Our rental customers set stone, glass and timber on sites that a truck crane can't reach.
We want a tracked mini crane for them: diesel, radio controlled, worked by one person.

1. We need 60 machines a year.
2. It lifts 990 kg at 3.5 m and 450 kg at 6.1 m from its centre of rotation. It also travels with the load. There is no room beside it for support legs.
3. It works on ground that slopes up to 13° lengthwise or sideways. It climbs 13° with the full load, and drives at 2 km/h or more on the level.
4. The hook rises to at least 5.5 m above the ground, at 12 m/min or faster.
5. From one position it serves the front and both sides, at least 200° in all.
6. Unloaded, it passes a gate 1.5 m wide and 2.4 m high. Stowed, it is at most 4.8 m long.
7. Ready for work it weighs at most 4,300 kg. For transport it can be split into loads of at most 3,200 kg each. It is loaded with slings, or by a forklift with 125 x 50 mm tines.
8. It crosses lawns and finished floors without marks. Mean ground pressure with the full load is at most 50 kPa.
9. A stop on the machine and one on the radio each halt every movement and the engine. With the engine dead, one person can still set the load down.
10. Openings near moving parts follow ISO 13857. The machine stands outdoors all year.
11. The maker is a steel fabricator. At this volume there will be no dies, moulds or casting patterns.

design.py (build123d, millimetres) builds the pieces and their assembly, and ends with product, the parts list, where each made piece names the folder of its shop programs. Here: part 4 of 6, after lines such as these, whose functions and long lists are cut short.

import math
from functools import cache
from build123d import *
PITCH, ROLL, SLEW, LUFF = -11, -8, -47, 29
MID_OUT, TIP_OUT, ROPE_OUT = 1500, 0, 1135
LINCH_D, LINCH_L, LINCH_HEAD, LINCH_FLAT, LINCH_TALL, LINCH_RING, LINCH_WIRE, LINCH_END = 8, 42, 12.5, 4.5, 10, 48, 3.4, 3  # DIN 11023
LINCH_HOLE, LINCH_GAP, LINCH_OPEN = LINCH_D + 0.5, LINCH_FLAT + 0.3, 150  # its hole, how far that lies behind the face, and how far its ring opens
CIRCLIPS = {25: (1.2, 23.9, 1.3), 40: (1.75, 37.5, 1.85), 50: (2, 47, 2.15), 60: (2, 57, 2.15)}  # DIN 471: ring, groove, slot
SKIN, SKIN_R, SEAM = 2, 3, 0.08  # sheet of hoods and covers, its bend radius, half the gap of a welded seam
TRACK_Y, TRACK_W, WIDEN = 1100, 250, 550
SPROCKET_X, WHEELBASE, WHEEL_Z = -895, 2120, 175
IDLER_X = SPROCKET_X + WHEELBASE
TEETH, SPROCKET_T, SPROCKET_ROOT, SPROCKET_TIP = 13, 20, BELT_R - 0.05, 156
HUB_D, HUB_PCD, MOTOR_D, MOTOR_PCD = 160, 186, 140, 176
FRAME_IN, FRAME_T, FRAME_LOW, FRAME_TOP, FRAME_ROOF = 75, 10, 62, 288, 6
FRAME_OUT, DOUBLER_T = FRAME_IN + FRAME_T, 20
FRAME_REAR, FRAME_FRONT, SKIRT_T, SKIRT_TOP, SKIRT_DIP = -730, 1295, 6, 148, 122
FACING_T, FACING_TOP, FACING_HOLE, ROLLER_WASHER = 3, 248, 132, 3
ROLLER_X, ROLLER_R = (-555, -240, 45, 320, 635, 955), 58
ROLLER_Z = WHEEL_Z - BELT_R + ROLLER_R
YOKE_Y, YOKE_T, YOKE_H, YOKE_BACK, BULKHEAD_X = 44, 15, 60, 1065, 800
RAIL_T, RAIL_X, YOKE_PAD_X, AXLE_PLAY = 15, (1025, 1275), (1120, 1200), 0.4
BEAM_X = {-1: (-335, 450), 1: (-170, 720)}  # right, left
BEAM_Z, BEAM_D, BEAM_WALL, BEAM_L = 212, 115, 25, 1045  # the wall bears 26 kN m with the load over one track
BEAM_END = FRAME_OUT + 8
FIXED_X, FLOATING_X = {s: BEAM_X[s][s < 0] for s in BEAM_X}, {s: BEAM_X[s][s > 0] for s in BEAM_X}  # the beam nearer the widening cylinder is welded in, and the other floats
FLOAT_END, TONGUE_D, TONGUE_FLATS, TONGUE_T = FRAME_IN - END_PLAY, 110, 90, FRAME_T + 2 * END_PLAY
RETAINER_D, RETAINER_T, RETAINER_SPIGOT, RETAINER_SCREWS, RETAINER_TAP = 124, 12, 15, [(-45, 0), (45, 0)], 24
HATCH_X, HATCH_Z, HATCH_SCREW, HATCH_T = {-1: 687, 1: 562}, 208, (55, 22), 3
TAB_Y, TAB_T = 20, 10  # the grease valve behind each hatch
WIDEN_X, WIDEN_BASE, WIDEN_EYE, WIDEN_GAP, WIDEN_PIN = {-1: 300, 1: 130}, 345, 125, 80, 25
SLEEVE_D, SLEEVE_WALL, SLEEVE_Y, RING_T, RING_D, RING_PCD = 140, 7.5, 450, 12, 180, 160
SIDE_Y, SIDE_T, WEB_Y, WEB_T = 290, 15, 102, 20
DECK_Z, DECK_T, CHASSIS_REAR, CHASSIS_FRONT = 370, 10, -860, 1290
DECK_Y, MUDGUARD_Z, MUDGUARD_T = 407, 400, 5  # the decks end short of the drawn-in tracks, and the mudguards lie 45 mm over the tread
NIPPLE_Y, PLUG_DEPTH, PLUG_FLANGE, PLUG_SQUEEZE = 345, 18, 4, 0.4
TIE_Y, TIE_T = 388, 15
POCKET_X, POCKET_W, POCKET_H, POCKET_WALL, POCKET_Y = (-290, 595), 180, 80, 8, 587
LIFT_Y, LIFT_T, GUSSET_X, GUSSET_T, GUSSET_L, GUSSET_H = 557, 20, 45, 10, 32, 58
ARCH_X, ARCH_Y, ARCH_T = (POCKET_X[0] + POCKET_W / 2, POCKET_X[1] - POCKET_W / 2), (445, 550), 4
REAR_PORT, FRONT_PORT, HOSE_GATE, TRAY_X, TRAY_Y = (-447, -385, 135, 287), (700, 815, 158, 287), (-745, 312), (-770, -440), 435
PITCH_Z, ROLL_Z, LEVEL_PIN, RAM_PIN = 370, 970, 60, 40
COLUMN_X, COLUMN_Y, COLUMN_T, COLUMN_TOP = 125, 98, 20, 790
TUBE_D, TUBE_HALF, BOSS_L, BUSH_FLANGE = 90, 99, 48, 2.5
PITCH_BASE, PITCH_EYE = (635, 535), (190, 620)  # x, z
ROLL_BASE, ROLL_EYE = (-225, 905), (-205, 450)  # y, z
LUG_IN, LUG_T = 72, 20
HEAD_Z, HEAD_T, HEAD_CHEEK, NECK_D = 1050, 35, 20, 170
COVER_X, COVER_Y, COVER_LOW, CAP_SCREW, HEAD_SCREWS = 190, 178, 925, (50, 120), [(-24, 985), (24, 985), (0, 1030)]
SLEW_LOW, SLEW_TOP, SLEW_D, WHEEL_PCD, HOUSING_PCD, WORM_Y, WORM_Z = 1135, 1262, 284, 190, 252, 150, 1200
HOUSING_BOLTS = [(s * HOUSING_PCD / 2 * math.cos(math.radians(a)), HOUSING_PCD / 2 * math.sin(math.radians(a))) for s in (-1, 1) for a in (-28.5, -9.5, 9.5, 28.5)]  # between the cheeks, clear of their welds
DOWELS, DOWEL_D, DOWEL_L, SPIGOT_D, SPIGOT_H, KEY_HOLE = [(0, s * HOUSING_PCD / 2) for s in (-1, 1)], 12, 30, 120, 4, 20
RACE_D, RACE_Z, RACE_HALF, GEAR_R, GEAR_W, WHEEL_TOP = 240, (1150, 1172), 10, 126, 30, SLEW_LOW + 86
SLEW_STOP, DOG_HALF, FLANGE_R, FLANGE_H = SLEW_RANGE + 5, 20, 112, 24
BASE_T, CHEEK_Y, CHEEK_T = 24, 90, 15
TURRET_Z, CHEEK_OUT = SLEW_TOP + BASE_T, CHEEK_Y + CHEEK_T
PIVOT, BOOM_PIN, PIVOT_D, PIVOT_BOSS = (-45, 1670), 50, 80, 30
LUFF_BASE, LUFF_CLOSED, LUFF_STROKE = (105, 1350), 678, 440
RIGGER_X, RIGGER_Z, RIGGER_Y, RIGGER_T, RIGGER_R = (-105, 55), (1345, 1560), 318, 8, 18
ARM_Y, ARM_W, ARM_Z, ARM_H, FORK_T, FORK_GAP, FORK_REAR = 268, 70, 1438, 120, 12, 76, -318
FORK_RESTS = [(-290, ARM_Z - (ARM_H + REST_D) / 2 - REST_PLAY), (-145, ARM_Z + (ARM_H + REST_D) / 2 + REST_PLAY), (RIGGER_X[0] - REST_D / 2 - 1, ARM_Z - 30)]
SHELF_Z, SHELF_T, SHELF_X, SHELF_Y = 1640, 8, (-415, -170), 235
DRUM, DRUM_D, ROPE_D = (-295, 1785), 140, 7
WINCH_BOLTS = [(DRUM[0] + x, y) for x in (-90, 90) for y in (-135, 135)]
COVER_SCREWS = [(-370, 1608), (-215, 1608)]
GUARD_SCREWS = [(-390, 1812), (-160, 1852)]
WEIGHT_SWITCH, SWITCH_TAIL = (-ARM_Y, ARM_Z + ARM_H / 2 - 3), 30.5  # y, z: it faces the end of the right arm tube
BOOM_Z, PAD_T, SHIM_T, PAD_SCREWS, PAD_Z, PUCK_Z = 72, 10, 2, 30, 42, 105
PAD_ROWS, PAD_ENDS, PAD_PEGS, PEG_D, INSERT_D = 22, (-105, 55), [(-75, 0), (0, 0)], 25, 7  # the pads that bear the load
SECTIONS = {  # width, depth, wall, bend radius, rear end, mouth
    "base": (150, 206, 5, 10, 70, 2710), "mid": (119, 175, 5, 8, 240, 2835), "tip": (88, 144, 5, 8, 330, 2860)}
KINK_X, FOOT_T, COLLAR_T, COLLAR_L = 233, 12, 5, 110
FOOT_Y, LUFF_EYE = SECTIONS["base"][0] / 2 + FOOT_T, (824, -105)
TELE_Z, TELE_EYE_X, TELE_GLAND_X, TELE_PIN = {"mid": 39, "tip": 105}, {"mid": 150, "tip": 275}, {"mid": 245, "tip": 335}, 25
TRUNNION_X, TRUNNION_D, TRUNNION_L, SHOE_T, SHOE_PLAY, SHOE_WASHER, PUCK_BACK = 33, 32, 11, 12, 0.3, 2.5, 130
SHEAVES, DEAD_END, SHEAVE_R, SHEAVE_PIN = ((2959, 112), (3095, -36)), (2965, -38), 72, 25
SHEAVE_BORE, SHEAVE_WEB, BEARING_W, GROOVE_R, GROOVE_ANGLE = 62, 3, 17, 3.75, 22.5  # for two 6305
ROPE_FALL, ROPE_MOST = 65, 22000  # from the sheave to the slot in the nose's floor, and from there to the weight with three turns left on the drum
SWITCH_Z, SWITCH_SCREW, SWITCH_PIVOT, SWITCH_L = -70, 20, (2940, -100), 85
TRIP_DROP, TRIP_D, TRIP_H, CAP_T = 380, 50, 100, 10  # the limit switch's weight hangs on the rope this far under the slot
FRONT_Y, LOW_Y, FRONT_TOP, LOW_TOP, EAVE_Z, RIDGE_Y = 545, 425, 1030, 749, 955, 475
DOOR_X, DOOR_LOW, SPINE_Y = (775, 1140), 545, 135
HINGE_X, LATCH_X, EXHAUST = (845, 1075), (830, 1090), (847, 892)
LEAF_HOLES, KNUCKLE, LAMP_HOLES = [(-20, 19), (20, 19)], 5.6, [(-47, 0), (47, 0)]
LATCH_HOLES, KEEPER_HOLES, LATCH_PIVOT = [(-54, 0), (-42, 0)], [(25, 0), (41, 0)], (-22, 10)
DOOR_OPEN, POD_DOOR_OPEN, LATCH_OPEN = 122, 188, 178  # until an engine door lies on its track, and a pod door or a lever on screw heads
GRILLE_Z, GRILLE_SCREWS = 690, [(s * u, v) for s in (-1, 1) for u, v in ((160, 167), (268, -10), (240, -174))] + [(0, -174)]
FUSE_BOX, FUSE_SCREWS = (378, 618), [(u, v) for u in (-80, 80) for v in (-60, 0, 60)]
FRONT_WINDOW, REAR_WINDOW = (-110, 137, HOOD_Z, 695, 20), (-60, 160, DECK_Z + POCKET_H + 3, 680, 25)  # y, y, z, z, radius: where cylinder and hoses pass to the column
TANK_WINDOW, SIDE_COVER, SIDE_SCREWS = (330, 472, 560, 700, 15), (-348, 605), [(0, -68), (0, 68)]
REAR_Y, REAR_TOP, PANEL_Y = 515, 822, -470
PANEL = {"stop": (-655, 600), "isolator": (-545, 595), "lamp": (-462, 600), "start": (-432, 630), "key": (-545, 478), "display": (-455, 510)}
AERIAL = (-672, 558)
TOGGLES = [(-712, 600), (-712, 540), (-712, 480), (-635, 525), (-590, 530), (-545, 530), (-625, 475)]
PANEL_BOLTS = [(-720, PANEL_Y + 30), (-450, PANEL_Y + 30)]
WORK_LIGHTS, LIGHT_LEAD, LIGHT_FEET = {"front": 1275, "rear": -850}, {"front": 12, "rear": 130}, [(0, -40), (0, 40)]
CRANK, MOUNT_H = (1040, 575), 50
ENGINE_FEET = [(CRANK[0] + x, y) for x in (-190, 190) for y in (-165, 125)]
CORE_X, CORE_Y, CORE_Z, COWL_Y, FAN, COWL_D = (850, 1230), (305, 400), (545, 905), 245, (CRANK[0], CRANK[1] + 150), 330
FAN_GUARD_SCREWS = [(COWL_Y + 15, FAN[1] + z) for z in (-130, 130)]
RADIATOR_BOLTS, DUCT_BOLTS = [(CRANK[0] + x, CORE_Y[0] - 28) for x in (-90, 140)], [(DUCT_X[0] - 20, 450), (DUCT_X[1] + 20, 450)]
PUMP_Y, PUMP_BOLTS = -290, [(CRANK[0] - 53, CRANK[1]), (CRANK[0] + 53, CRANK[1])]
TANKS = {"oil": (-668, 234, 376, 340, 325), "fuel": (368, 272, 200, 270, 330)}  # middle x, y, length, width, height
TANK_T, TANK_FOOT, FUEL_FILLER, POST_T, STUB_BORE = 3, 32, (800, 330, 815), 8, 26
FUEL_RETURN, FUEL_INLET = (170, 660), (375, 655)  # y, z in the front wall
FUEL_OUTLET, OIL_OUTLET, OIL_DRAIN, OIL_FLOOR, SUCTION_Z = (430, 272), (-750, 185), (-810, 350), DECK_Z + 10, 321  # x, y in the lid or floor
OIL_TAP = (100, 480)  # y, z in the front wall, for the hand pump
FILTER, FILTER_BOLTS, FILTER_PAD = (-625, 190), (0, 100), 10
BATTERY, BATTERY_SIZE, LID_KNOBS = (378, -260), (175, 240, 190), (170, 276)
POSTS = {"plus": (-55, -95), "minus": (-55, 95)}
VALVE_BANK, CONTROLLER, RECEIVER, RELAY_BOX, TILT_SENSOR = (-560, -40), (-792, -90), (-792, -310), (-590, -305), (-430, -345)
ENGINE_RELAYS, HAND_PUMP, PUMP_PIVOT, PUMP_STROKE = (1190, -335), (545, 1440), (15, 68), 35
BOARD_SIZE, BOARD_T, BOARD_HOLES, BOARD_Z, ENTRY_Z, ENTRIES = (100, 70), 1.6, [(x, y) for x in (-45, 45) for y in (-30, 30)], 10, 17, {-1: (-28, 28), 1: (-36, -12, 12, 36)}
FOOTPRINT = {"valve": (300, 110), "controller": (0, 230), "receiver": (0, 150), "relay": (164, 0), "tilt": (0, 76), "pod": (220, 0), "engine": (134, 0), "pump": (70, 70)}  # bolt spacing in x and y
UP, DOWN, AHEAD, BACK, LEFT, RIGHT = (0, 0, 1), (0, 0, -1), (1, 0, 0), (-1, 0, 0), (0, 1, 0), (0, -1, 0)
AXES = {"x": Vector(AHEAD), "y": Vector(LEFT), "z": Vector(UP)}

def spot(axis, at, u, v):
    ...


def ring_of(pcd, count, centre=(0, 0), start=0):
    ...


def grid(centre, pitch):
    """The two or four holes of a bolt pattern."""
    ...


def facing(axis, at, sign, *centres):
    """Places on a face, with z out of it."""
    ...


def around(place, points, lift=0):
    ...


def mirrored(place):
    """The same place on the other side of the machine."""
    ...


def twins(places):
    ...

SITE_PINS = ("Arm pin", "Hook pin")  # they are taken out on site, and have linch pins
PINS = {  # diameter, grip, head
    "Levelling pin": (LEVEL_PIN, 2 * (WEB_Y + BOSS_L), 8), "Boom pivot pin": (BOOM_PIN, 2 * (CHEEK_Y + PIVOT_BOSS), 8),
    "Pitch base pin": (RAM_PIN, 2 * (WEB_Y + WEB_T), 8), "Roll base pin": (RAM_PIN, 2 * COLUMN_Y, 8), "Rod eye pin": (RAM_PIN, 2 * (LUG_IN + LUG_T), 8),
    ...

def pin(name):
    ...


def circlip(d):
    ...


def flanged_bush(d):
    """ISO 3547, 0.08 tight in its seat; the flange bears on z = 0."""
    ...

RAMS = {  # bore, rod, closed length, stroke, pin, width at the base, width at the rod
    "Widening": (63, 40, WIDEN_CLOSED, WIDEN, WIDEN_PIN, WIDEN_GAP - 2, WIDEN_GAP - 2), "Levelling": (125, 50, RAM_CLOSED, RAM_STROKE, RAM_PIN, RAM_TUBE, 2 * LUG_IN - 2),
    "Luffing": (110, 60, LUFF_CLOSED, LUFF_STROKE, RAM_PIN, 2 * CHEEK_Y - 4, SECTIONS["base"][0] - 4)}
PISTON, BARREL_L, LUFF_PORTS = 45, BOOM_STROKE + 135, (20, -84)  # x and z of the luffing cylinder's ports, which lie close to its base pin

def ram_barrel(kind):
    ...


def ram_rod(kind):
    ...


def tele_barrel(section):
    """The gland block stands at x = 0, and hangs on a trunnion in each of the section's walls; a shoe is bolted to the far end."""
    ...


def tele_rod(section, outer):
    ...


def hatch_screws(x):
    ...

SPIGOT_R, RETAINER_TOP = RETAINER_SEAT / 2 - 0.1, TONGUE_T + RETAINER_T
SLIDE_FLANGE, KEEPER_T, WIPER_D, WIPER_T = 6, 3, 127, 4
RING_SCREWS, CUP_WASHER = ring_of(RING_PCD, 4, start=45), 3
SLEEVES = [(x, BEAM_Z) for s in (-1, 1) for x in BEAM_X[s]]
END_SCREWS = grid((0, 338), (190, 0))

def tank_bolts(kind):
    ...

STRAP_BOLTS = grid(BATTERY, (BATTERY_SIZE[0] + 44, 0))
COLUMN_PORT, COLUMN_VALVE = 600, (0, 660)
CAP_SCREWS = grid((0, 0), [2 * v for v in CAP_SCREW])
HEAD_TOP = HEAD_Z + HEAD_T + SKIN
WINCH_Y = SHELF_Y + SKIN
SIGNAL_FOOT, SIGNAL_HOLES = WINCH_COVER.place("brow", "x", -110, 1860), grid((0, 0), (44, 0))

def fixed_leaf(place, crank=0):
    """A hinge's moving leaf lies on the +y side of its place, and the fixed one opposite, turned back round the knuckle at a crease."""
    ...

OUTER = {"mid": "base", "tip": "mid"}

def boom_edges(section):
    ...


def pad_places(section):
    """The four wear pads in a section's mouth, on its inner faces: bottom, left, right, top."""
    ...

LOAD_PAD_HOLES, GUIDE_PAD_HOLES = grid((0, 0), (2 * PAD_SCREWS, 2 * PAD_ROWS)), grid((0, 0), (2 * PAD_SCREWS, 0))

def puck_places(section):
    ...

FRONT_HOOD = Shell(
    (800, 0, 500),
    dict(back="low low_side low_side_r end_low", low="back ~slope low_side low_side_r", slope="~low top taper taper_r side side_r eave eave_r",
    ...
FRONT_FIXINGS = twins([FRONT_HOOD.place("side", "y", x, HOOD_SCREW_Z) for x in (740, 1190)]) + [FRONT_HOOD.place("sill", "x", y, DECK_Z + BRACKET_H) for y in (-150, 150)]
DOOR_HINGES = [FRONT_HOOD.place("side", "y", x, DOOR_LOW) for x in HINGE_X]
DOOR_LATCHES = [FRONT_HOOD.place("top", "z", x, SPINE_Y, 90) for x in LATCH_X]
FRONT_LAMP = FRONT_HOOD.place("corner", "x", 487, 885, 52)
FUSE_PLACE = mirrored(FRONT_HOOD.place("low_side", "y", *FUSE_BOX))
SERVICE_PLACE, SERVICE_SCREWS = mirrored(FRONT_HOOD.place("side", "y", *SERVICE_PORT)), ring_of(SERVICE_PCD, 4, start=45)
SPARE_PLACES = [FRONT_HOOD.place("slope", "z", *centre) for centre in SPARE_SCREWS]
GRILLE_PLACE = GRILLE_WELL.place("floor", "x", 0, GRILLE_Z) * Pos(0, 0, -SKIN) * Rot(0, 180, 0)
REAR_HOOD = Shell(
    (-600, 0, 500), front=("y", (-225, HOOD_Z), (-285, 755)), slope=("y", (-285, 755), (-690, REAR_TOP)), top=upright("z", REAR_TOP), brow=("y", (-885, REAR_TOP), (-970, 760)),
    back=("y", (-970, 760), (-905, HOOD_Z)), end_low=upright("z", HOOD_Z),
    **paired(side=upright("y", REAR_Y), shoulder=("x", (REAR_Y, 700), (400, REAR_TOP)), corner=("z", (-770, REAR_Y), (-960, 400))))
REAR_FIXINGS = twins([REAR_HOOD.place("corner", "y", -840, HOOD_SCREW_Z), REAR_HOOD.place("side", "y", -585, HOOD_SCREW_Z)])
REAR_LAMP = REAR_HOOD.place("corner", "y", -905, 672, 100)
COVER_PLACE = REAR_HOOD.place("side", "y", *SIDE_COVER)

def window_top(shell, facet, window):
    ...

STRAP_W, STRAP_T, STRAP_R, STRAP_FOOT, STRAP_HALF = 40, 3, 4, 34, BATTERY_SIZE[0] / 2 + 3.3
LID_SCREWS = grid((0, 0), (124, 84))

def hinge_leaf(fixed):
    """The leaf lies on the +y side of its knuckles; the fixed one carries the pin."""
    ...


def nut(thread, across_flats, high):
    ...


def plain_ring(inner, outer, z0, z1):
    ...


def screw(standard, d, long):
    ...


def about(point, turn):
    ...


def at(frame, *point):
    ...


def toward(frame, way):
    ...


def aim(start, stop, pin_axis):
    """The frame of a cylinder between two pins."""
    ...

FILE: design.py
GROUND = Location()
COLUMN = about((0, 0, PITCH_Z), Rot(0, PITCH, 0))
HEAD = COLUMN * about((0, 0, ROLL_Z), Rot(ROLL, 0, 0))
TURRET = HEAD * Rot(0, 0, SLEW)
BOOM = TURRET * Pos(PIVOT[0], 0, PIVOT[1]) * Rot(0, -LUFF, 0)
ROPE_EXIT = at(BOOM * Pos(MID_OUT + TIP_OUT + SHEAVES[1][0], 0, SHEAVES[1][1]) * Rot(0, LUFF - PITCH, 0), SHEAVE_R, 0, -ROPE_FALL)
HANDS = {-1: "right", 1: "left"}
FRAMES = {"chassis": GROUND, "right track": Pos(0, -TRACK_Y, 0), "left track": Pos(0, TRACK_Y, 0), "column": COLUMN, "head": HEAD, "turret": TURRET,
          "base": BOOM, "mid": BOOM * Pos(MID_OUT, 0, 0), "tip": BOOM * Pos(MID_OUT + TIP_OUT, 0, 0), "hook": Pos(*ROPE_EXIT) * Pos(0, 0, -ROPE_OUT) * Rot(0, 0, SLEW + 25),
          "trip weight": Pos(*ROPE_EXIT) * Pos(0, 0, -TRIP_DROP) * Rot(0, 0, SLEW)}
TRIP_TIE = Vector(at(FRAMES["trip weight"], 5 - TRIP_D / 2, 0, 0))
SWITCH_SEAT = FRAMES["tip"] * Pos(SWITCH_PIVOT[0], 0, SWITCH_PIVOT[1])
CORD_WAY = Vector(at(SWITCH_SEAT.inverse(), *TRIP_TIE))
FRAMES["limit switch"] = SWITCH_SEAT * Rot(0, math.degrees(math.atan2(-CORD_WAY.X, -CORD_WAY.Z)), 0)
RAM_ENDS = {  # link and place of the base pin, link and place of the rod pin, their axis
    "pitch": ("chassis", spot("y", 0, *PITCH_BASE), "column", spot("y", 0, *PITCH_EYE), LEFT),
    "roll": ("head", spot("x", 0, *ROLL_BASE), "column", spot("x", 0, *ROLL_EYE), AHEAD),
    "luff": ("turret", spot("y", 0, *LUFF_BASE), "base", spot("y", 0, *LUFF_EYE), RIGHT)}
RAM_LENGTH = {}
for ram, (base_link, base_pin, rod_link, rod_pin, pin_axis) in RAM_ENDS.items():
    FRAMES[f"{ram} barrel"], RAM_LENGTH[ram] = aim(at(FRAMES[base_link], *base_pin), at(FRAMES[rod_link], *rod_pin), toward(FRAMES[base_link], pin_axis))

# Bolts of the slew drive, the track drives, the winch and the counterweight are class 10.9, the others 8.8. Every machine screw goes in with medium threadlocker.
SCREWS = {
    "Bolt M6x14": ("ISO4017", 6, 14), "Bolt M6x16": ("ISO4017", 6, 16), "Bolt M8x12": ("ISO4017", 8, 12), "Bolt M8x16": ("ISO4017", 8, 16), "Bolt M10x16": ("ISO4017", 10, 16),
    "Bolt M10x25": ("ISO4017", 10, 25), "Bolt M12x25": ("ISO4017", 12, 25), "Bolt M12x30": ("ISO4017", 12, 30), "Bolt M12x50": ("ISO4017", 12, 50), "Bolt M16x40": ("ISO4017", 16, 40),
    "Bolt M16x55": ("ISO4017", 16, 55), "Bolt M20x50": ("ISO4017", 20, 50), "Roller bolt": ("DIN6921", 16, 40), "Lamp bolt": ("DIN6921", 8, 16),
    "Cap screw M5x16": ("ISO4762", 5, 16), "Cap screw M12x40": ("ISO4762", 12, 40), "Cap screw M16x110": ("ISO4762", 16, 110), "Screw M3x8": ("ISO7045", 3, 8),
    "Screw M6x12": ("ISO7380", 6, 12), "Screw M6x16": ("ISO7380", 6, 16), "Screw M6x30": ("ISO7380", 6, 30), "Screw M8x12": ("ISO7380", 8, 12), "Screw M8x16": ("ISO7380", 8, 16), "Screw M8x20": ("ISO7380", 8, 20),
    "Screw M10x20": ("ISO7380", 10, 20), "Countersunk screw M10x40": ("ISO10642", 10, 40), "Tapping screw": ("TAPPING", 4.8, 13)}
SIZED = {
    **{name: (screw, *size) for name, size in SCREWS.items()}, **{name: (pin, name) for name in PINS}, **{f"Circlip {d}": (circlip, d) for d in CIRCLIPS},
    **{f"Bush {d}": (flanged_bush, d) for d in (LEVEL_PIN, BOOM_PIN)}, **{f"{kind} barrel": (ram_barrel, kind) for kind in RAMS}, **{f"{kind} rod": (ram_rod, kind) for kind in RAMS},
    **{f"{s.title()} telescope barrel": (tele_barrel, s) for s in OUTER}, **{f"{s.title()} telescope rod": (tele_rod, s, OUTER[s]) for s in OUTER},
    "Panel nut M22": (nut, 22, 27, 6), "Panel nut M12": (nut, 12, 15, 3), "Switch nut": (nut, 12, 17, 4), "Insert M6": (plain_ring, 6, INSERT_D, -5, 0),
    "Beam wiper": (plain_ring, BEAM_D, WIPER_D, SLIDE_FLANGE - WIPER_T, SLIDE_FLANGE), "Shoe washer": (plain_ring, 10.5, 30, 0, SHOE_WASHER), "Roller washer": (plain_ring, 17, 50, 0, ROLLER_WASHER),
    "Bearing inner ring": (plain_ring, SHEAVE_PIN, 38, 0, BEARING_W), "Bearing outer ring": (plain_ring, 38.1, SHEAVE_BORE, 0, BEARING_W),
    **{f"{door} hinge {leaf}": (hinge_leaf, leaf == "base") for door in ("Door", "Pod") for leaf in ("base", "leaf")}}


@cache
def piece(name):
    maker, *sizes = SIZED.get(name) or [globals()["make_" + name.lower().replace(" ", "_")]]
    return maker(*sizes)


# ==== The assembly line: where each copy goes, what it is joined to, and in which order

PLACES, BODIES, JOINS, BENCHES = {}, {"chassis": []}, [], [[]]


def add_copy(name, link, place, body=None):
    PLACES.setdefault(name, []).append(FRAMES[link] * place)
    BODIES.setdefault(body or link, []).append(copy := f"{name}-{len(PLACES[name])}")
    return copy


def step(copies, link, way, travel, onward=()):
    """Brings copies in against the way; onward are the further moves of a way that turns corners."""
    way, *onward = [[round(v, 6) for v in toward(FRAMES[link], move)] for move in (Vector(way).normalized(), *onward)]
    BENCHES[-1].append({"put": copies} | ({"path": [[v * travel for v in way], *onward]} if onward else {"from": way, "travel": travel}))


def put(name, link, place=GROUND, way=UP, travel=60, body=None, onward=(), **joins):
    """One copy, placed in a link's frame; joins name the copies that it is welded, pressed or clamped to."""
    copy = add_copy(name, link, place, body)
    step([copy], link, way, travel, onward)
    JOINS.extend([copy, other, how] for how, others in joins.items() for other in others)
    return copy


def unit(link, way, travel, *parts):
    """The parts of one bought unit, as (name, place, body)."""
    step(copies := [add_copy(name, link, place, body) for name, place, body in parts], link, way, travel)
    return copies


def fasten(name, link, places, body=None, onward=(), press=None):
    """Screws, nuts, inserts and clips, each brought along its own z."""
    rows = {}
    for place in places:
        rows.setdefault(tuple(round(v, 6) for v in toward(place, UP)), []).append(add_copy(name, link, place, body))
    for way, copies in rows.items():
        step(copies, link, way, SCREWS[name][2] + 5 if name in SCREWS else 15, onward)
        JOINS.extend([copy, press, "press"] for copy in copies if press)


KEYWAYS = {  # of each cylinder pin: its axis, its place, the side of its head, and the way that the head's flat faces
    "pitch base": ("Pitch base pin", "y", PITCH_BASE, 1, BACK), "pitch rod": ("Rod eye pin", "y", PITCH_EYE, 1, UP),
    "roll base": ("Roll base pin", "x", ROLL_BASE, 1, DOWN), "roll rod": ("Rod eye pin", "x", ROLL_EYE, 1, LEFT),
    "luff base": ("Luff base pin", "y", LUFF_BASE, 1, BACK), "luff rod": ("Luff rod pin", "y", LUFF_EYE, -1, UP)}


def pin_head(name, axis, centre, sign, flat=None, middle=0):
    place = facing(axis, middle + sign * PINS[name][1] / 2, sign, centre)[0]
    return Location(Plane(place.position, flat, AXES[axis] * sign)) if flat else place


def pin_stop(eye, link, plate):
    place = pin_head(*KEYWAYS[eye])
    put("Pin stop", link, place, toward(place, UP), 20, weld=[plate])


def pinned(link, name, axis, centre, sign=1, flat=None, middle=0, onward=()):
    """A headed pin from the sign's side, and its circlip or linch pin on the other; onward is the further way of the linch pin if it has one, or else of the pin."""
    d, grip, _ = PINS[name]
    place = pin_head(name, axis, centre, sign, flat, middle)
    step([add_copy(name, link, place)], link, AXES[axis] * sign, grip + (30 if name in SITE_PINS else 15), () if name in SITE_PINS else onward)
    if name in SITE_PINS:
        seat = place * Location(Plane((-d / 2, 0, -grip - LINCH_GAP), LEFT, BACK))
        way = toward(seat, UP), 1.5 * LINCH_L  # the pin goes in with its ring open, which is then swung shut
        put("Linch ring", link, seat, *way, onward=onward, snap=[put("Linch pin", link, seat, *way, onward=onward)])
        BENCHES[-1][-1]["turn"] = {"at": at(FRAMES[link] * seat, 0, 0, LINCH_TALL / 2), "axis": toward(FRAMES[link] * seat, AHEAD), "angle": LINCH_OPEN}
    else:
        fasten(f"Circlip {d}", link, [place * Pos(0, 0, -grip - 0.55) * Rot(180, 0, 0)])


def bench():
    BENCHES.append([])


def hoist_in(group, link, way, travel, onward=()):
    """Takes what was built on the last bench to the machine."""
    steps = BENCHES.pop()
    BENCHES[-1].append({"group": group, "steps": steps})
    step(["@" + group], link, way, travel, onward)


def y_plate(s, inner, thick):
    """A plate that is drawn from y = 0 to thick, moved to one side, where its inner face is that far from the middle."""
    return Pos(0, inner if s > 0 else -inner - thick, 0)


def x_plate(s, inner, thick):
    return Pos(inner if s > 0 else -inner - thick, 0, 0)


def bushed(tube_half, d, link, axis, centre, tube_copy):
    for s in (-1, 1):
        put(f"Bush {d}", link, facing(axis, s * tube_half, s, centre)[0], AXES[axis] * s, 45, press=[tube_copy])


def ram_unit(kind, ram, way, travel):
    out = Pos(RAM_LENGTH[ram] - RAMS[kind][2], 0, 0)
    return unit(f"{ram} barrel", way, travel, (f"{kind} barrel", GROUND, None), (f"{kind} rod", out, f"{ram} rod"))


LUG_PITCH = (-WIDEN_GAP / 2 - 6, WIDEN_GAP / 2 + 6)


def build_chassis():
    link = "chassis"
    webs = [put("Chassis web", link, y_plate(s, WEB_Y, WEB_T), (0, s, 0)) for s in (-1, 1)]
    for s, web in zip((-1, 1), webs):
        put("Levelling boss", link, facing("y", s * WEB_Y, s, (0, PITCH_Z))[0], (0, s, 0), weld=[web])
        put("Pin doubler", link, facing("y", s * WEB_Y, -s, PITCH_BASE)[0], weld=[web], travel=100)
    pin_stop("pitch base", link, webs[1])
    seats = [facing("y", 0, s, (x, BEAM_Z))[0] * Rot(0, 0, -45 * s) for s in (-1, 1) for x in BEAM_X[s]]  # each grease nipple points up and ahead
    sleeves = [put("Sleeve", link, seat, LEFT, 2 * SLEEVE_Y, weld=webs) for seat in seats]
    sides = [put("Chassis side", link, y_plate(s, SIDE_Y, SIDE_T), (0, s, 0), 200, weld=sleeves) for s in (-1, 1)]
    for s, own in ((-1, sleeves[:2]), (1, sleeves[2:])):
        for x, copy in zip(BEAM_X[s], own):
            put("Sleeve ring", link, facing("y", s * SLEEVE_Y, s, (x, BEAM_Z))[0], (0, s, 0), weld=[copy])
        for dx in LUG_PITCH:
            put("Widening lug", link, facing("y", -s * (WIDEN_BASE - WIDEN_EYE + FRAME_OUT), -s, (WIDEN_X[s] + dx, BEAM_Z))[0], (0, -s, 0), weld=[sides[s < 0]])
    put("Hull plate", link, way=DOWN, weld=webs + sides)
    put("Chassis end", link, Pos(CHASSIS_FRONT, 0, 0), AHEAD, weld=webs)
    put("Chassis end", link, Pos(CHASSIS_REAR - 12, 0, 0), BACK, weld=webs)
    ties = [[put("Sleeve tie", link, Pos(SLEEVES[k][0], 0, 0) * y_plate(s, TIE_Y, TIE_T), weld=[sleeves[k]]) for k in below for s in (-1, 1)] for below in ((0,), (1, 3))]
    decks = [put(name, link, weld=webs + sides + own) for name, own in zip(("Rear deck", "Front deck"), ties)]
    post = put("Filler post", link, weld=decks[1:])
    put("Filler", link, Pos(*FUEL_FILLER), weld=[post])
    put("Filler stub", link, under(Pos(*FUEL_FILLER), POST_T), DOWN, weld=[post])
    pockets = [put("Fork pocket", link, Pos(x, 0, 0), LEFT, 2 * POCKET_Y, weld=held) for x, held in zip(POCKET_X, (decks[:1], decks[1:] + webs))]
    for s in (-1, 1):
        for x, pocket in zip(POCKET_X, pockets):
            eye = put("Lifting eye", link, Pos(x, 0, 0) * y_plate(s, LIFT_Y, LIFT_T), (0, s, 0), weld=[pocket])
            for dx in (-GUSSET_X, GUSSET_X):
                put("Eye gusset", link, Pos(x + dx, s * LIFT_Y, DECK_Z + POCKET_H) * Rot(0, 0, 90 - 90 * s), weld=[pocket, eye])
        put("Hose tray", link, Pos(sum(TRAY_X) / 2, 0, 0) * Rot(0, 0, 90 - 90 * s) * Pos(-sum(TRAY_X) / 2, 0, 0), (0, s, 0), 150, weld=[sides[s > 0]])
        arch = put("Arch side", link, y_plate(s, ARCH_Y[1] - ARCH_T, ARCH_T), weld=pockets, travel=100)
        put("Arch top", link, y_plate(s, ARCH_Y[0], ARCH_Y[1] - ARCH_Y[0]), weld=[arch])
        put("Battery stop", link, Pos(*BATTERY, DECK_Z) * y_plate(s, BATTERY_SIZE[1] / 2 + 0.3, 6), weld=decks[1:])
    for end, fixings, deck, pocket in zip(("rear", "front"), (REAR_FIXINGS, FRONT_FIXINGS), decks, pockets):
        guards = {s: put(f"{hand.title()} {end} mudguard", link, weld=[deck, pocket]) for s, hand in HANDS.items()}
        for place in fixings:
            y = place.position.Y
            put("Hood bracket", link, upright_on(place), weld=[guards[math.copysign(1, y)] if abs(y) > DECK_Y else deck])
    for seat, copy in zip(seats, sleeves):
        put("Sleeve plug", link, under(seat, SLEEVE_Y), toward(seat, DOWN), 30, press=[copy])
        fasten("Grease nipple", link, [seat * facing("x", SLEEVE_D / 2, 1, (0, NIPPLE_Y))[0]], onward=[toward(seat, (50, 0, 0)), toward(seat, (0, 0, 300))])


def upright_on(place):
    """Behind a hood's screw hole, with y up."""
    plane = Plane(place)
    return Location(Plane(plane.origin, Vector(UP).cross(plane.z_dir), plane.z_dir)) * Pos(0, 0, -SKIN)


def build_track(s):
    hand, link, out = HANDS[s], f"{HANDS[s]} track", (0, s, 0)
    on = lambda y, *centres, sign=1: facing("y", s * y, s * sign, *centres)
    hub_at, rollers = (SPROCKET_X, WHEEL_Z), [(x, ROLLER_Z) for x in ROLLER_X]
    bench()
    plates = [put(f"{hand.title()} inner plate", link)]
    rails = lambda side, plate: [put("Guide rail", link, y_plate(side, YOKE_Y, FRAME_IN - YOKE_Y) * Pos(0, 0, z), (0, -side, 0), 20, weld=[plate]) for z in (WHEEL_Z + YOKE_H / 2 + 0.5, WHEEL_Z - YOKE_H / 2 - 0.5 - RAIL_T)]
    rails(-s, plates[0])
    put("Motor doubler", link, y_plate(-s, FRAME_OUT, DOUBLER_T), (0, -s, 0), weld=plates)
    bench()
    plates.append(put(f"{hand.title()} outer plate", link))
    rails(s, plates[1])
    put(f"{hand.title()} frame skirt", link, way=out, weld=plates[1:])
    hoist_in(f"{hand} outer side", link, out, 60)
    for x in (BULKHEAD_X, FRAME_REAR + 15 + YOKE_T):
        put("Bulkhead", link, Pos(x - BULKHEAD_X, 0, 0), travel=200, weld=plates)
    for dx in LUG_PITCH:
        put("Lug web", link, Pos(WIDEN_X[s] + dx, 0, 0), travel=150, weld=plates)
    fixed, floating = on(0, (FIXED_X[s], BEAM_Z), (FLOATING_X[s], BEAM_Z))
    beam = put("Beam", link, fixed, (0, -s, 0), 200, weld=plates)
    put("Beam cap", link, fixed * Pos(0, 0, BEAM_END), out, weld=[beam])
    put("Beam plug", link, under(fixed, BEAM_L - BEAM_END), (0, -s, 0), weld=[beam])
    put(f"{hand.title()} frame facing", link, way=out, weld=plates[1:])
    bench()
    roof = put("Frame roof", link)
    put("Valve tab", link, Pos(HATCH_X[s], 0, 0) * y_plate(s, TAB_Y, TAB_T), DOWN, weld=[roof])
    hoist_in(f"{hand} frame roof", link, UP, 90)
    JOINS.extend([roof, plate, "weld"] for plate in plates)
    put("Slide strip", link, weld=[roof])
    for dx in LUG_PITCH:
        put("Widening lug", link, on(-FRAME_OUT, (WIDEN_X[s] + dx, BEAM_Z), sign=-1)[0], (0, -s, 0), weld=plates[:1])
    bench()
    beam = put("Floating beam", link, floating)
    put("Beam slider", link, floating * Pos(0, 0, -FRAME_OUT), out, 170, weld=[beam])
    put("Beam plug", link, under(floating, BEAM_L - BEAM_END), (0, -s, 0), weld=[beam])
    hoist_in(f"{hand} floating beam", link, (0, -s, 0), 200)
    put("Beam retainer", link, floating * Pos(0, 0, FLOAT_END), out, 45)
    fasten("Countersunk screw M10x40", link, around(floating, RETAINER_SCREWS, FLOAT_END + RETAINER_TOP))
    bench()
    back = put("Yoke back", link)
    for side in (-1, 1):
        arm = put("Yoke arm", link, y_plate(side, YOKE_Y, YOKE_T), AHEAD, weld=[back])
        put("Yoke pad", link, y_plate(side, YOKE_Y + YOKE_T, YOKE_T), (0, side, 0), 20, weld=[arm])
    put("Tensioner", link, facing("x", BULKHEAD_X, 1, (0, WHEEL_Z))[0], BACK)
    fasten("Bolt M16x40", link, facing("x", YOKE_BACK, 1, (0, WHEEL_Z)))
    idler_at = on(0, (IDLER_X, WHEEL_Z))[0]
    unit(link, AHEAD, 200, ("Idler axle", idler_at, None), ("Idler", idler_at, f"{hand} idler"))
    fasten("Bolt M16x40", link, on(YOKE_Y + YOKE_T, (IDLER_X, WHEEL_Z)) + on(-YOKE_Y - YOKE_T, (IDLER_X, WHEEL_Z), sign=-1))
    hoist_in(f"{hand} idler unit", link, AHEAD, 620)
    for k, place in enumerate(on(0, *rollers)):
        unit(link, DOWN, 130, ("Roller axle", place, None), ("Roller", place, f"{hand} roller {k + 1}"))
    fasten("Roller washer", link, on(FRAME_OUT + SKIRT_T, *rollers))
    fasten("Roller bolt", link, on(FRAME_OUT + SKIRT_T + ROLLER_WASHER, *rollers) + on(-FRAME_OUT, *rollers, sign=-1))
    hub, drive = on(0, hub_at)[0], f"{hand} sprocket"
    unit(link, out, 300, ("Track motor", hub, None), ("Track hub", hub, drive))
    fasten("Bolt M12x50", link, on(-FRAME_OUT - DOUBLER_T, *ring_of(MOTOR_PCD, 6, hub_at), sign=-1))
    put("Sprocket", link, hub * Rot(0, 0, 90 + 90 * s), out, 120, body=drive)
    fasten("Cap screw M12x40", link, around(hub, ring_of(HUB_PCD, 8), SPROCKET_T / 2), drive)
    put("Grease valve", link, on(TAB_Y + TAB_T, (HATCH_X[s], HATCH_Z))[0], out, 90)
    put("Hatch", link, Pos(HATCH_X[s], 0, 0) * y_plate(s, FRAME_OUT + FACING_T, HATCH_T), out)
    fasten("Screw M8x16", link, on(FRAME_OUT + FACING_T + HATCH_T, *hatch_screws(HATCH_X[s])))
    BENCHES[-1].append({"put": [add_copy("Rubber track", link, GROUND)], "in_place": "wound"})  # it is levered on with the idler drawn back
    for x in BEAM_X[s]:
        put("Bush keeper", link, on(SLEEVE_Y + SLIDE_FLANGE - TRACK_Y, (x, BEAM_Z))[0], (0, -s, 0), 450, body="chassis")
        for name in ("Beam wiper", "Slide bush"):
            put(name, link, on(SLEEVE_Y - TRACK_Y, (x, BEAM_Z))[0], (0, -s, 0), 450, body="chassis")
        end = on(BEAM_END - BEAM_L - 15 - 12, (x, BEAM_Z))[0]
        put("Slide cup", link, end, (0, -s, 0), 90)
        fasten("Cup washer", link, [end * Rot(180, 0, 0)])
        fasten("Bolt M12x30", link, [end * Rot(180, 0, 0) * Pos(0, 0, CUP_WASHER)])
    hoist_in(f"{hand} track unit", link, out, 420)
    for up in (-1, 1):
        row = [(x + u, BEAM_Z + v) for x in BEAM_X[s] for u, v in RING_SCREWS if v * up > 0]
        fasten("Screw M8x20", "chassis", facing("y", s * (SLEEVE_Y + SLIDE_FLANGE + KEEPER_T), s, *row), onward=[(0, s * 200, 0), (0, 0, up * 120)])
    centre = lambda y: (s * y, BEAM_Z)
    pinned(link, "Widening pin", "x", centre(-WIDEN_EYE), -1, middle=WIDEN_X[s])


def build_widening(s):
    frame = aim((WIDEN_X[s], -s * WIDEN_BASE, BEAM_Z), (WIDEN_X[s], 0, BEAM_Z), (-s, 0, 0))[0]
    copies = unit("chassis", (0, -s, 0), 1400, ("Widening barrel", frame, None), ("Widening rod", frame * Pos(WIDEN, 0, 0), f"{HANDS[s]} track"))
    pinned("chassis", "Widening pin", "x", (-s * WIDEN_BASE, BEAM_Z), -1, middle=WIDEN_X[s])
    return copies


def bolt_down(name, centre, pitch, bolt, foot):
    put(name, "chassis", Pos(*centre, DECK_Z))
    fasten(bolt, "chassis", facing("z", DECK_Z + foot, 1, *grid(centre, pitch)))


def under(place, depth=SKIN):
    """The far side of a sheet, with z out of it."""
    return place * Pos(0, 0, -depth) * Rot(180, 0, 0)


def control(name, link, place, thread):
    put(name, link, place, toward(place, UP))
    fasten(f"Panel nut M{thread}", link, [under(place)])


def screw_on(name, link, place, holes, foot=4, body=None):
    put(name, link, place, toward(place, UP), 30, body)
    fasten("Tapping screw", link, around(place, holes, foot), body)


FLAPS = []


def flap(name, on, link, place, axis, span, holder, after=()):
    """A door, lever or handle that is worked by hand, about an axis of its place."""
    FLAPS.append({"name": name, "type": "hinge", "on": on, "moves": name, "at": at(FRAMES[link] * place, 0, 0, 0), "axis": toward(FRAMES[link] * place, axis), "range": [0, span], "holds_by": holder}
                 | ({"after": dict(after)} if after else {}))


def hang_door(door, kind, link, s, places, crank, span, after):
    """Screws on a door's two friction hinges; the places are those of the left side."""
    for place in places:
        place = place if s > 0 else mirrored(place) * Rot(0, 0, 180)
        leaves = unit(link, toward(place, UP), 30, (f"{kind} hinge base", fixed_leaf(place, crank), None), (f"{kind} hinge leaf", place, door))
        fasten("Tapping screw", link, around(fixed_leaf(place, crank), LEAF_HOLES, 4))
        fasten("Tapping screw", link, around(place, LEAF_HOLES, 4), door)
    flap(door, link, link, place * Pos(0, 0, KNUCKLE), AHEAD, span, leaves, after)

def build_power_unit():
    link = "chassis"
    for place in facing("z", DECK_Z, 1, *ENGINE_FEET):
        put("Engine mount", link, place)
    bolt_down("Engine relays", ENGINE_RELAYS, FOOTPRINT["engine"], "Screw M6x12", 5)
    put("Radiator", link)
    fasten("Bolt M10x16", link, facing("z", DECK_Z + 5, 1, *RADIATOR_BOLTS))
    put("Engine", link, way=RIGHT, travel=45, onward=[(0, 0, 620)])
    fasten("Bolt M10x25", link, facing("z", DECK_Z + MOUNT_H + 10, 1, *ENGINE_FEET))
    put("Gear pump", link, way=RIGHT)
    fasten("Bolt M10x25", link, facing("y", PUMP_Y - 12, -1, *PUMP_BOLTS))
    for half in (GROUND, about(spot("y", 0, *FAN), Rot(0, 180, 0))):
        put("Fan guard", link, half, toward(half, AHEAD), 200)
        fasten("Screw M6x12", link, [half * place for place in facing("x", CORE_X[1] + SKIN, 1, *FAN_GUARD_SCREWS)])
    bench()
    put("Air duct", link, weld=[put("Duct wall", link)])
    hoist_in("air duct", link, UP, 600)
    fasten("Bolt M8x12", link, facing("z", MUDGUARD_Z + SKIN, 1, *DUCT_BOLTS))
    for kind, (x, _, long, _, high) in TANKS.items():
        bench()
        saddle = put("Oil tank saddle" if kind == "oil" else "Fuel tank lid", link)
        tub = put("Oil tank tub" if kind == "oil" else "Fuel tank shell", link, way=DOWN, travel=high, weld=[saddle])
        if kind == "fuel":
            for name, port in (("Fuel tap", FUEL_RETURN), ("Filler stub", FUEL_INLET)):
                put(name, link, facing("x", x + long / 2, 1, port)[0], AHEAD, weld=[saddle])
            put("Fuel pickup", link, Pos(*FUEL_OUTLET, DECK_Z + high), travel=high, weld=[saddle])
            put("Fuel tank floor", link, way=DOWN, weld=[saddle, tub])
        else:
            end = put("Oil tank end", link, way=BACK, weld=[saddle, tub])
            put("Oil tank side", link, way=LEFT, weld=[saddle, tub, end])
            put("Tank socket", link, Pos(*OIL_OUTLET, OIL_FLOOR), DOWN, weld=[tub])
            put("Oil tap", link, facing("x", x + long / 2, 1, OIL_TAP)[0], AHEAD, weld=[saddle])
            put("Drain plug", link, facing("z", OIL_FLOOR, -1, OIL_DRAIN)[0], DOWN, weld=[tub])
            put("Filter pad", link, Pos(*FILTER, DECK_Z + high), weld=[saddle])
            put("Return filter", link, Pos(*FILTER, DECK_Z + high + FILTER_PAD), travel=180)
            fasten("Bolt M6x16", link, facing("z", DECK_Z + high + FILTER_PAD + 8, 1, *grid(FILTER, FILTER_BOLTS)))
        hoist_in(f"{kind} tank", link, UP, 100)
        fasten("Bolt M8x12", link, facing("z", DECK_Z + TANK_T, 1, *tank_bolts(kind)))
    battery = put("Battery", link, Pos(*BATTERY, DECK_Z))
    put("Battery strap", link, travel=220)
    fasten("Bolt M8x12", link, facing("z", DECK_Z + STRAP_T, 1, *STRAP_BOLTS))
    put("Battery fuse", link, Pos(*BATTERY, DECK_Z) * Pos(*POSTS["plus"], BATTERY_SIZE[2]), clamp=[battery])
    bolt_down("Chassis valves", VALVE_BANK, FOOTPRINT["valve"], "Bolt M8x16", 8)
    for name, centre, pitch in (("Safety controller", CONTROLLER, "controller"), ("Radio receiver", RECEIVER, "receiver"), ("Inclinometer", TILT_SENSOR, "tilt")):
        bolt_down(name, centre, FOOTPRINT[pitch], "Screw M6x12", 5)
    bolt_down("Relay box", RELAY_BOX, FOOTPRINT["relay"], "Screw M6x12", 4)
    case = Pos(*RELAY_BOX, DECK_Z)
    put("Relay board", link, case * Pos(0, 0, BOARD_Z))
    fasten("Screw M3x8", link, around(case, BOARD_HOLES, BOARD_Z + BOARD_T))
    put("Relay box lid", link, case * Pos(0, 0, 45))
    fasten("Screw M3x8", link, around(case, LID_SCREWS, 48))
    bench()
    put("Ground panel", link)
    face = lambda *centres: facing("y", PANEL_Y, -1, *centres)
    for name, key in (("Stop button", "stop"), ("Isolator", "isolator"), ("Panel lamp", "lamp"), ("Start button", "start"), ("Key switch", "key")):
        control(name, link, face(PANEL[key])[0], 22)
    for place in face(*TOGGLES):
        control("Toggle switch", link, place, 12)
    control("Aerial", link, face(AERIAL)[0], 12)
    screw_on("Display", link, face(PANEL["display"])[0], grid((0, 0), (0, 104)))
    hoist_in("ground panel", link, UP, 100)
    fasten("Bolt M8x12", link, facing("z", MUDGUARD_Z + SKIN, 1, *PANEL_BOLTS))


def work_light(shell, end):
    place = shell.place("top", "z", WORK_LIGHTS[end], 0, 0 if end == "front" else 180)
    put("Grommet", "chassis", place * Pos(-LIGHT_LEAD[end], 0, 0), travel=10)
    put("Work light", "chassis", place)
    fasten("Lamp bolt", "chassis", around(under(place), LIGHT_FEET))


def clip_trim(end, roof, place):
    put(f"{end} edge trim", "chassis", place, toward(place, RIGHT), 320, clamp=[roof])


def build_rear_hood():
    link = "chassis"
    bench()
    roof = put("Rear hood roof", link)
    for s in (-1, 1):
        put(f"{HANDS[s].title()} rear side", link, way=(0, s, 0), weld=[roof])
    for place in twins([REAR_LAMP]):
        screw_on("Marker lamp", link, place, LAMP_HOLES)
    work_light(REAR_HOOD, "rear")
    clip_trim("Rear", roof, window_top(REAR_HOOD, "front", REAR_WINDOW))
    hoist_in("rear hood", link, (-0.45, 0, 1), 500)
    fasten("Screw M8x12", link, REAR_FIXINGS + facing("x", CHASSIS_REAR - 12, -1, *END_SCREWS))
    for place in twins([COVER_PLACE]):
        screw_on("Side cover", link, place, SIDE_SCREWS, SKIN)


def build_front_hood():
    link = "chassis"
    bench()
    roof = put("Front hood roof", link)
    fasten("Clinch nut", link, facing("z", LOW_TOP - SKIN, -1, *grid(BATTERY, LID_KNOBS)), press=roof)
    for s in (-1, 1):
        put("Door ledge", link, Pos(0, s * SPINE_Y, FRONT_TOP - SKIN), DOWN, weld=[roof])
    nose = put("Front hood nose", link, way=AHEAD, weld=[roof])
    sides = [put(f"{HANDS[s].title()} hood side", link, way=(0, s, 0), weld=[roof, nose]) for s in (-1, 1)]
    put("Grille well", link, way=BACK, weld=[nose])
    put("Grille", link, GRILLE_PLACE, AHEAD, 90)
    fasten("Tapping screw", link, around(GRILLE_PLACE, GRILLE_SCREWS, 1.5))
    for place in twins([FRONT_LAMP]):
        screw_on("Marker lamp", link, place, LAMP_HOLES)
    screw_on("Fuse box", link, FUSE_PLACE, FUSE_SCREWS)
    screw_on("Service cover", link, SERVICE_PLACE, SERVICE_SCREWS, SKIN)
    fasten("Tapping screw", link, SPARE_PLACES)
    work_light(FRONT_HOOD, "front")
    clip_trim("Front", roof, window_top(FRONT_HOOD, "back", FRONT_WINDOW))
    hoist_in("front hood", link, UP, 700)
    fasten("Screw M8x12", link, FRONT_FIXINGS + facing("x", CHASSIS_FRONT + 12, 1, *END_SCREWS))
    put("Battery lid", link, Pos(*BATTERY, LOW_TOP))
    fasten("Lid knob", link, facing("z", LOW_TOP + SKIN, 1, *grid(BATTERY, LID_KNOBS)))


def build_engine_door(s):
    link, door = "chassis", f"{HANDS[s]} engine door"
    if s > 0:
        put("Left engine door", link, way=(0, s, 1), body=door)
    else:
        bench()
        put("Exhaust cowl", link, way=RIGHT, body=door, weld=[put("Right engine door", link, body=door)])
        hoist_in(door, link, (0, s, 1), 60)
    levers = [f"{door} latch {k + 1}" for k in range(len(LATCH_X))]
    hang_door(door, "Door", link, s, DOOR_HINGES, 0, DOOR_OPEN, {lever: 90 for lever in levers})
    for lever, place in zip(levers, DOOR_LATCHES if s > 0 else map(mirrored, DOOR_LATCHES)):
        screw_on("Latch keeper", link, place, KEEPER_HOLES, 3, door)
        latch = unit(link, UP, 30, ("Latch base", place, None), ("Latch lever", place, lever))
        fasten("Tapping screw", link, around(place, LATCH_HOLES, 3))
        flap(lever, link, link, place * Pos(LATCH_PIVOT[0], 0, LATCH_PIVOT[1]), RIGHT, LATCH_OPEN, latch)


def build_column():
    link = "column"
    bench()
    sides = [put("Column side", link, y_plate(s, COLUMN_Y - COLUMN_T, COLUMN_T), (0, s, 0)) for s in (-1, 1)]
    foot = put("Levelling tube", link, facing("y", 0, 1, (0, PITCH_Z))[0], LEFT, 220, weld=sides)
    faces = {s: put(name, link, x_plate(s, COLUMN_X, COLUMN_T), (s, 0, 0), weld=sides) for s, name in ((-1, "Column rear"), (1, "Column front"))}
    for s in (-1, 1):
        put("Levelling boss", link, facing("x", s * WEB_Y, s, (0, ROLL_Z))[0], (s, 0, 0), weld=[faces[s]])
        pitch_lug = put("Pitch lug", link, y_plate(s, LUG_IN, LUG_T), AHEAD, weld=[faces[1]])
        roll_lug = put("Roll lug", link, x_plate(s, LUG_IN, LUG_T), RIGHT, weld=sides[:1])
    put("Column cover", link, way=LEFT, weld=sides[1:])
    pin_stop("pitch rod", link, pitch_lug)
    pin_stop("roll rod", link, roll_lug)
    bushed(TUBE_HALF, LEVEL_PIN, link, "y", (0, PITCH_Z), foot)
    put("Levelling valves", link, facing("y", COLUMN_Y, 1, COLUMN_VALVE)[0], LEFT)
    fasten("Bolt M8x16", link, facing("y", COLUMN_Y + 8, 1, *grid(COLUMN_VALVE, (130, 0))))
    hoist_in("column", link, UP, 500)
    pinned("chassis", "Levelling pin", "y", (0, PITCH_Z))
    ram_unit("Levelling", "pitch", toward(FRAMES["pitch barrel"].inverse(), UP), 300)
    pinned("chassis", *KEYWAYS["pitch base"], onward=[(0, 0, 500)])
    pinned(link, *KEYWAYS["pitch rod"])


def build_head():
    link = "head"
    bench()
    cheeks = [put("Head cheek", link, x_plate(s, COLUMN_Y - HEAD_CHEEK, HEAD_CHEEK), (s, 0, 0)) for s in (-1, 1)]
    pin_stop("roll base", link, cheeks[1])
    hub = put("Levelling tube", link, facing("x", 0, 1, (0, ROLL_Z))[0], AHEAD, 220, weld=cheeks)
    for s in (-1, 1):
        put("Cover bar", link, y_plate(s, COVER_Y - SKIN - 10, 10), (0, s, 0), weld=cheeks)
    neck = put("Neck", link, Pos(0, 0, SLEW_LOW), weld=cheeks)
    for s in (-1, 1):
        put("Slew stop", link, Pos(0, 0, SLEW_LOW - FLANGE_H / 2) * Rot(90 - 90 * s, 0, 0) * Rot(0, 0, SLEW_STOP), weld=[neck])
    bushed(TUBE_HALF, LEVEL_PIN, link, "x", (0, ROLL_Z), hub)
    hoist_in("head", link, UP, 250)
    pinned("column", "Levelling pin", "x", (0, ROLL_Z))
    ram_unit("Levelling", "roll", toward(FRAMES["roll barrel"].inverse() * COLUMN, (0, -1, 0.3)), 150)
    pinned(link, *KEYWAYS["roll base"])
    pinned("column", *KEYWAYS["roll rod"])
    for turn in (GROUND, Rot(0, 0, 180)):
        put("Head cap", link, turn, toward(turn, AHEAD), 200)
        put("Head side cover", link, turn, toward(turn, LEFT))
    fasten("Screw M6x12", link, facing("z", HEAD_TOP, 1, *CAP_SCREWS))
    fasten("Screw M8x12", link, twins(facing("y", COVER_Y, 1, *HEAD_SCREWS)))
    unit(link, UP, 60, ("Slew wheel", GROUND, None), ("Slew housing", Rot(0, 0, SLEW), "turret"))
    fasten("Cap screw M16x110", link, facing("z", WHEEL_TOP, 1, *ring_of(WHEEL_PCD, 12)))


def build_turret():
    link = "turret"
    bench()
    base = put("Turret base", link)
    cheeks = {s: put("Turret cheek", link, y_plate(s, CHEEK_Y, CHEEK_T), weld=[base]) for s in (-1, 1)}
    put("Turret back", link, way=BACK, weld=list(cheeks.values()))
    put("Winch shelf", link, weld=list(cheeks.values()))
    for s, cheek in cheeks.items():
        put("Pivot boss", link, facing("y", s * CHEEK_Y, s, PIVOT)[0], (0, s, 0), weld=[cheek])
        rigger = put(f"{HANDS[s].title()} outrigger", link, Pos(0, s * CHEEK_OUT, 0), (0, s, 0), weld=[cheek])
        fork = Pos(0, s * ARM_Y, 0)
        plates = [put("Fork plate", link, fork * y_plate(side, FORK_GAP / 2, FORK_T), BACK, weld=[rigger]) for side in (-1, 1)]
        for (x, z), way in zip(FORK_RESTS[::-1], (BACK, UP, DOWN)):
            put("Fork rest", link, fork * Pos(x, 0, z), way, 220, weld=plates)
        for side, plate in zip((-1, 1), plates):
            put("Fork guide", link, fork * Pos(FORK_REAR, 0, ARM_Z) * Rot(90 - 90 * side, 0, 0) * Pos(0, FORK_GAP / 2, 0), BACK, 40, weld=[plate])
        put("Outrigger end", link, y_plate(s, RIGGER_Y, 6), (0, s, 0), weld=[rigger])
    web = facing("x", RIGGER_X[0], -1, WEIGHT_SWITCH)[0]
    put("Proximity switch", link, web, AHEAD, 200)
    fasten("Switch nut", link, [web], onward=[(-6, 0, 0), (0, 0, -40), (-220, 0, 0)])
    fasten("Switch nut", link, [under(web, RIGGER_T)], onward=[(30, 0, 0)])
    pin_stop("luff base", link, cheeks[1])
    fasten("Dowel", link, facing("z", SLEW_TOP + DOWEL_L / 2, -1, *DOWELS), press=base)
    hoist_in("turret", link, UP, 60)
    fasten("Bolt M16x55", link, facing("z", TURRET_Z, 1, *HOUSING_BOLTS))
    unit(link, UP, 60, ("Winch frame", GROUND, None), ("Winch drum", facing("y", 0, 1, DRUM)[0], "drum"))
    fasten("Bolt M12x25", link, facing("z", SHELF_Z - SHELF_T, -1, *WINCH_BOLTS), onward=[(-300, 0, 0)])
    bench()
    put("Winch cover", link)
    for s in (-1, 1):
        put(f"{HANDS[s].title()} drum guard", link, way=(0, s, 0))
    fasten("Tapping screw", link, twins(facing("y", WINCH_Y + SKIN, 1, *GUARD_SCREWS)))
    screw_on("Signal tower", link, SIGNAL_FOOT, SIGNAL_HOLES)
    hoist_in("winch cover", link, BACK, 380)
    fasten("Screw M8x12", link, twins(facing("y", WINCH_Y, 1, *COVER_SCREWS)))


def tail_pad(section):
    return Pos(SECTIONS[section][4] + 5 - PAD_ENDS[0], 0, boom_edges(section)[2] + PAD_T)


def weld_section(section):
    lower = put(f"{section.title()} boom lower", section)
    halves = [lower, put(f"{section.title()} boom upper", section, weld=[lower])]
    if section != "tip":
        put(f"{section.title()} collar", section, way=DOWN, travel=180, weld=halves)
    if section != "base":
        for place in around(tail_pad(section), PAD_PEGS, -PAD_T):
            put("Pad peg", section, place, weld=halves[1:])
    return halves


def fit_cylinder(section):
    """A telescope cylinder goes into its section from the rear, with its shoe on. The pucks and the tail pad go on outside, and grease holds them until the section is in."""
    gland, title = Pos(TELE_GLAND_X[section], 0, TELE_Z[section]), section.title()
    out, end = MID_OUT if section == "mid" else TIP_OUT, gland * Pos(BARREL_L, 0, 0)
    bench()
    unit(section, BACK, 60, (f"{title} telescope barrel", gland, None), (f"{title} telescope rod", gland * Pos(-out, 0, 0), OUTER[section]))
    put(f"{title} barrel shoe", section, end, AHEAD, 20)
    for name, depth in (("Shoe washer", SHOE_T), ("Bolt M10x25", SHOE_T + SHOE_WASHER)):
        fasten(name, section, [end * facing("x", depth, 1, (0, 0))[0]])
    hoist_in(f"{section} cylinder", section, BACK, 1720)
    seats = twins(facing("y", boom_edges(section)[0], 1, (TELE_GLAND_X[section] + TRUNNION_X, TELE_Z[section])))
    fasten("Trunnion", section, seats)
    fasten("Screw M10x20", section, seats)
    fasten("Puck shim", section, puck_places(section))
    fasten("Wear puck", section, puck_places(section))
    put(f"{title} load pad", section, tail_pad(section), travel=15)


def lay_pad(name, link, place, holes):
    """The inserts are knurled and set with heat; "press" is the nearest join"""
    bench()
    copy = put(name, link, place)
    fasten("Insert M6", link, around(place, holes), press=copy)
    hoist_in(copy.lower(), link, toward(place, UP), 20)


def lay_pads(section, inner):
    """The pads ride into the section's mouth on the inner section that they guide."""
    bottom, *others = pad_places(section)
    lay_pad(f"{inner.title()} load pad", section, bottom, LOAD_PAD_HOLES)
    for place in others:
        lay_pad("Wear pad", section, place * Pos(0, 0, -SHIM_T), GUIDE_PAD_HOLES)
    fasten("Pad shim", section, others)


def screw_pads(section):
    *collared, top = pad_places(section)
    for k, place in enumerate(collared):
        fasten("Screw M6x16", section, around(place, GUIDE_PAD_HOLES if k else LOAD_PAD_HOLES, SECTIONS[section][2] + COLLAR_T))
    fasten("Screw M6x12", section, around(top, GUIDE_PAD_HOLES, SECTIONS[section][2]))
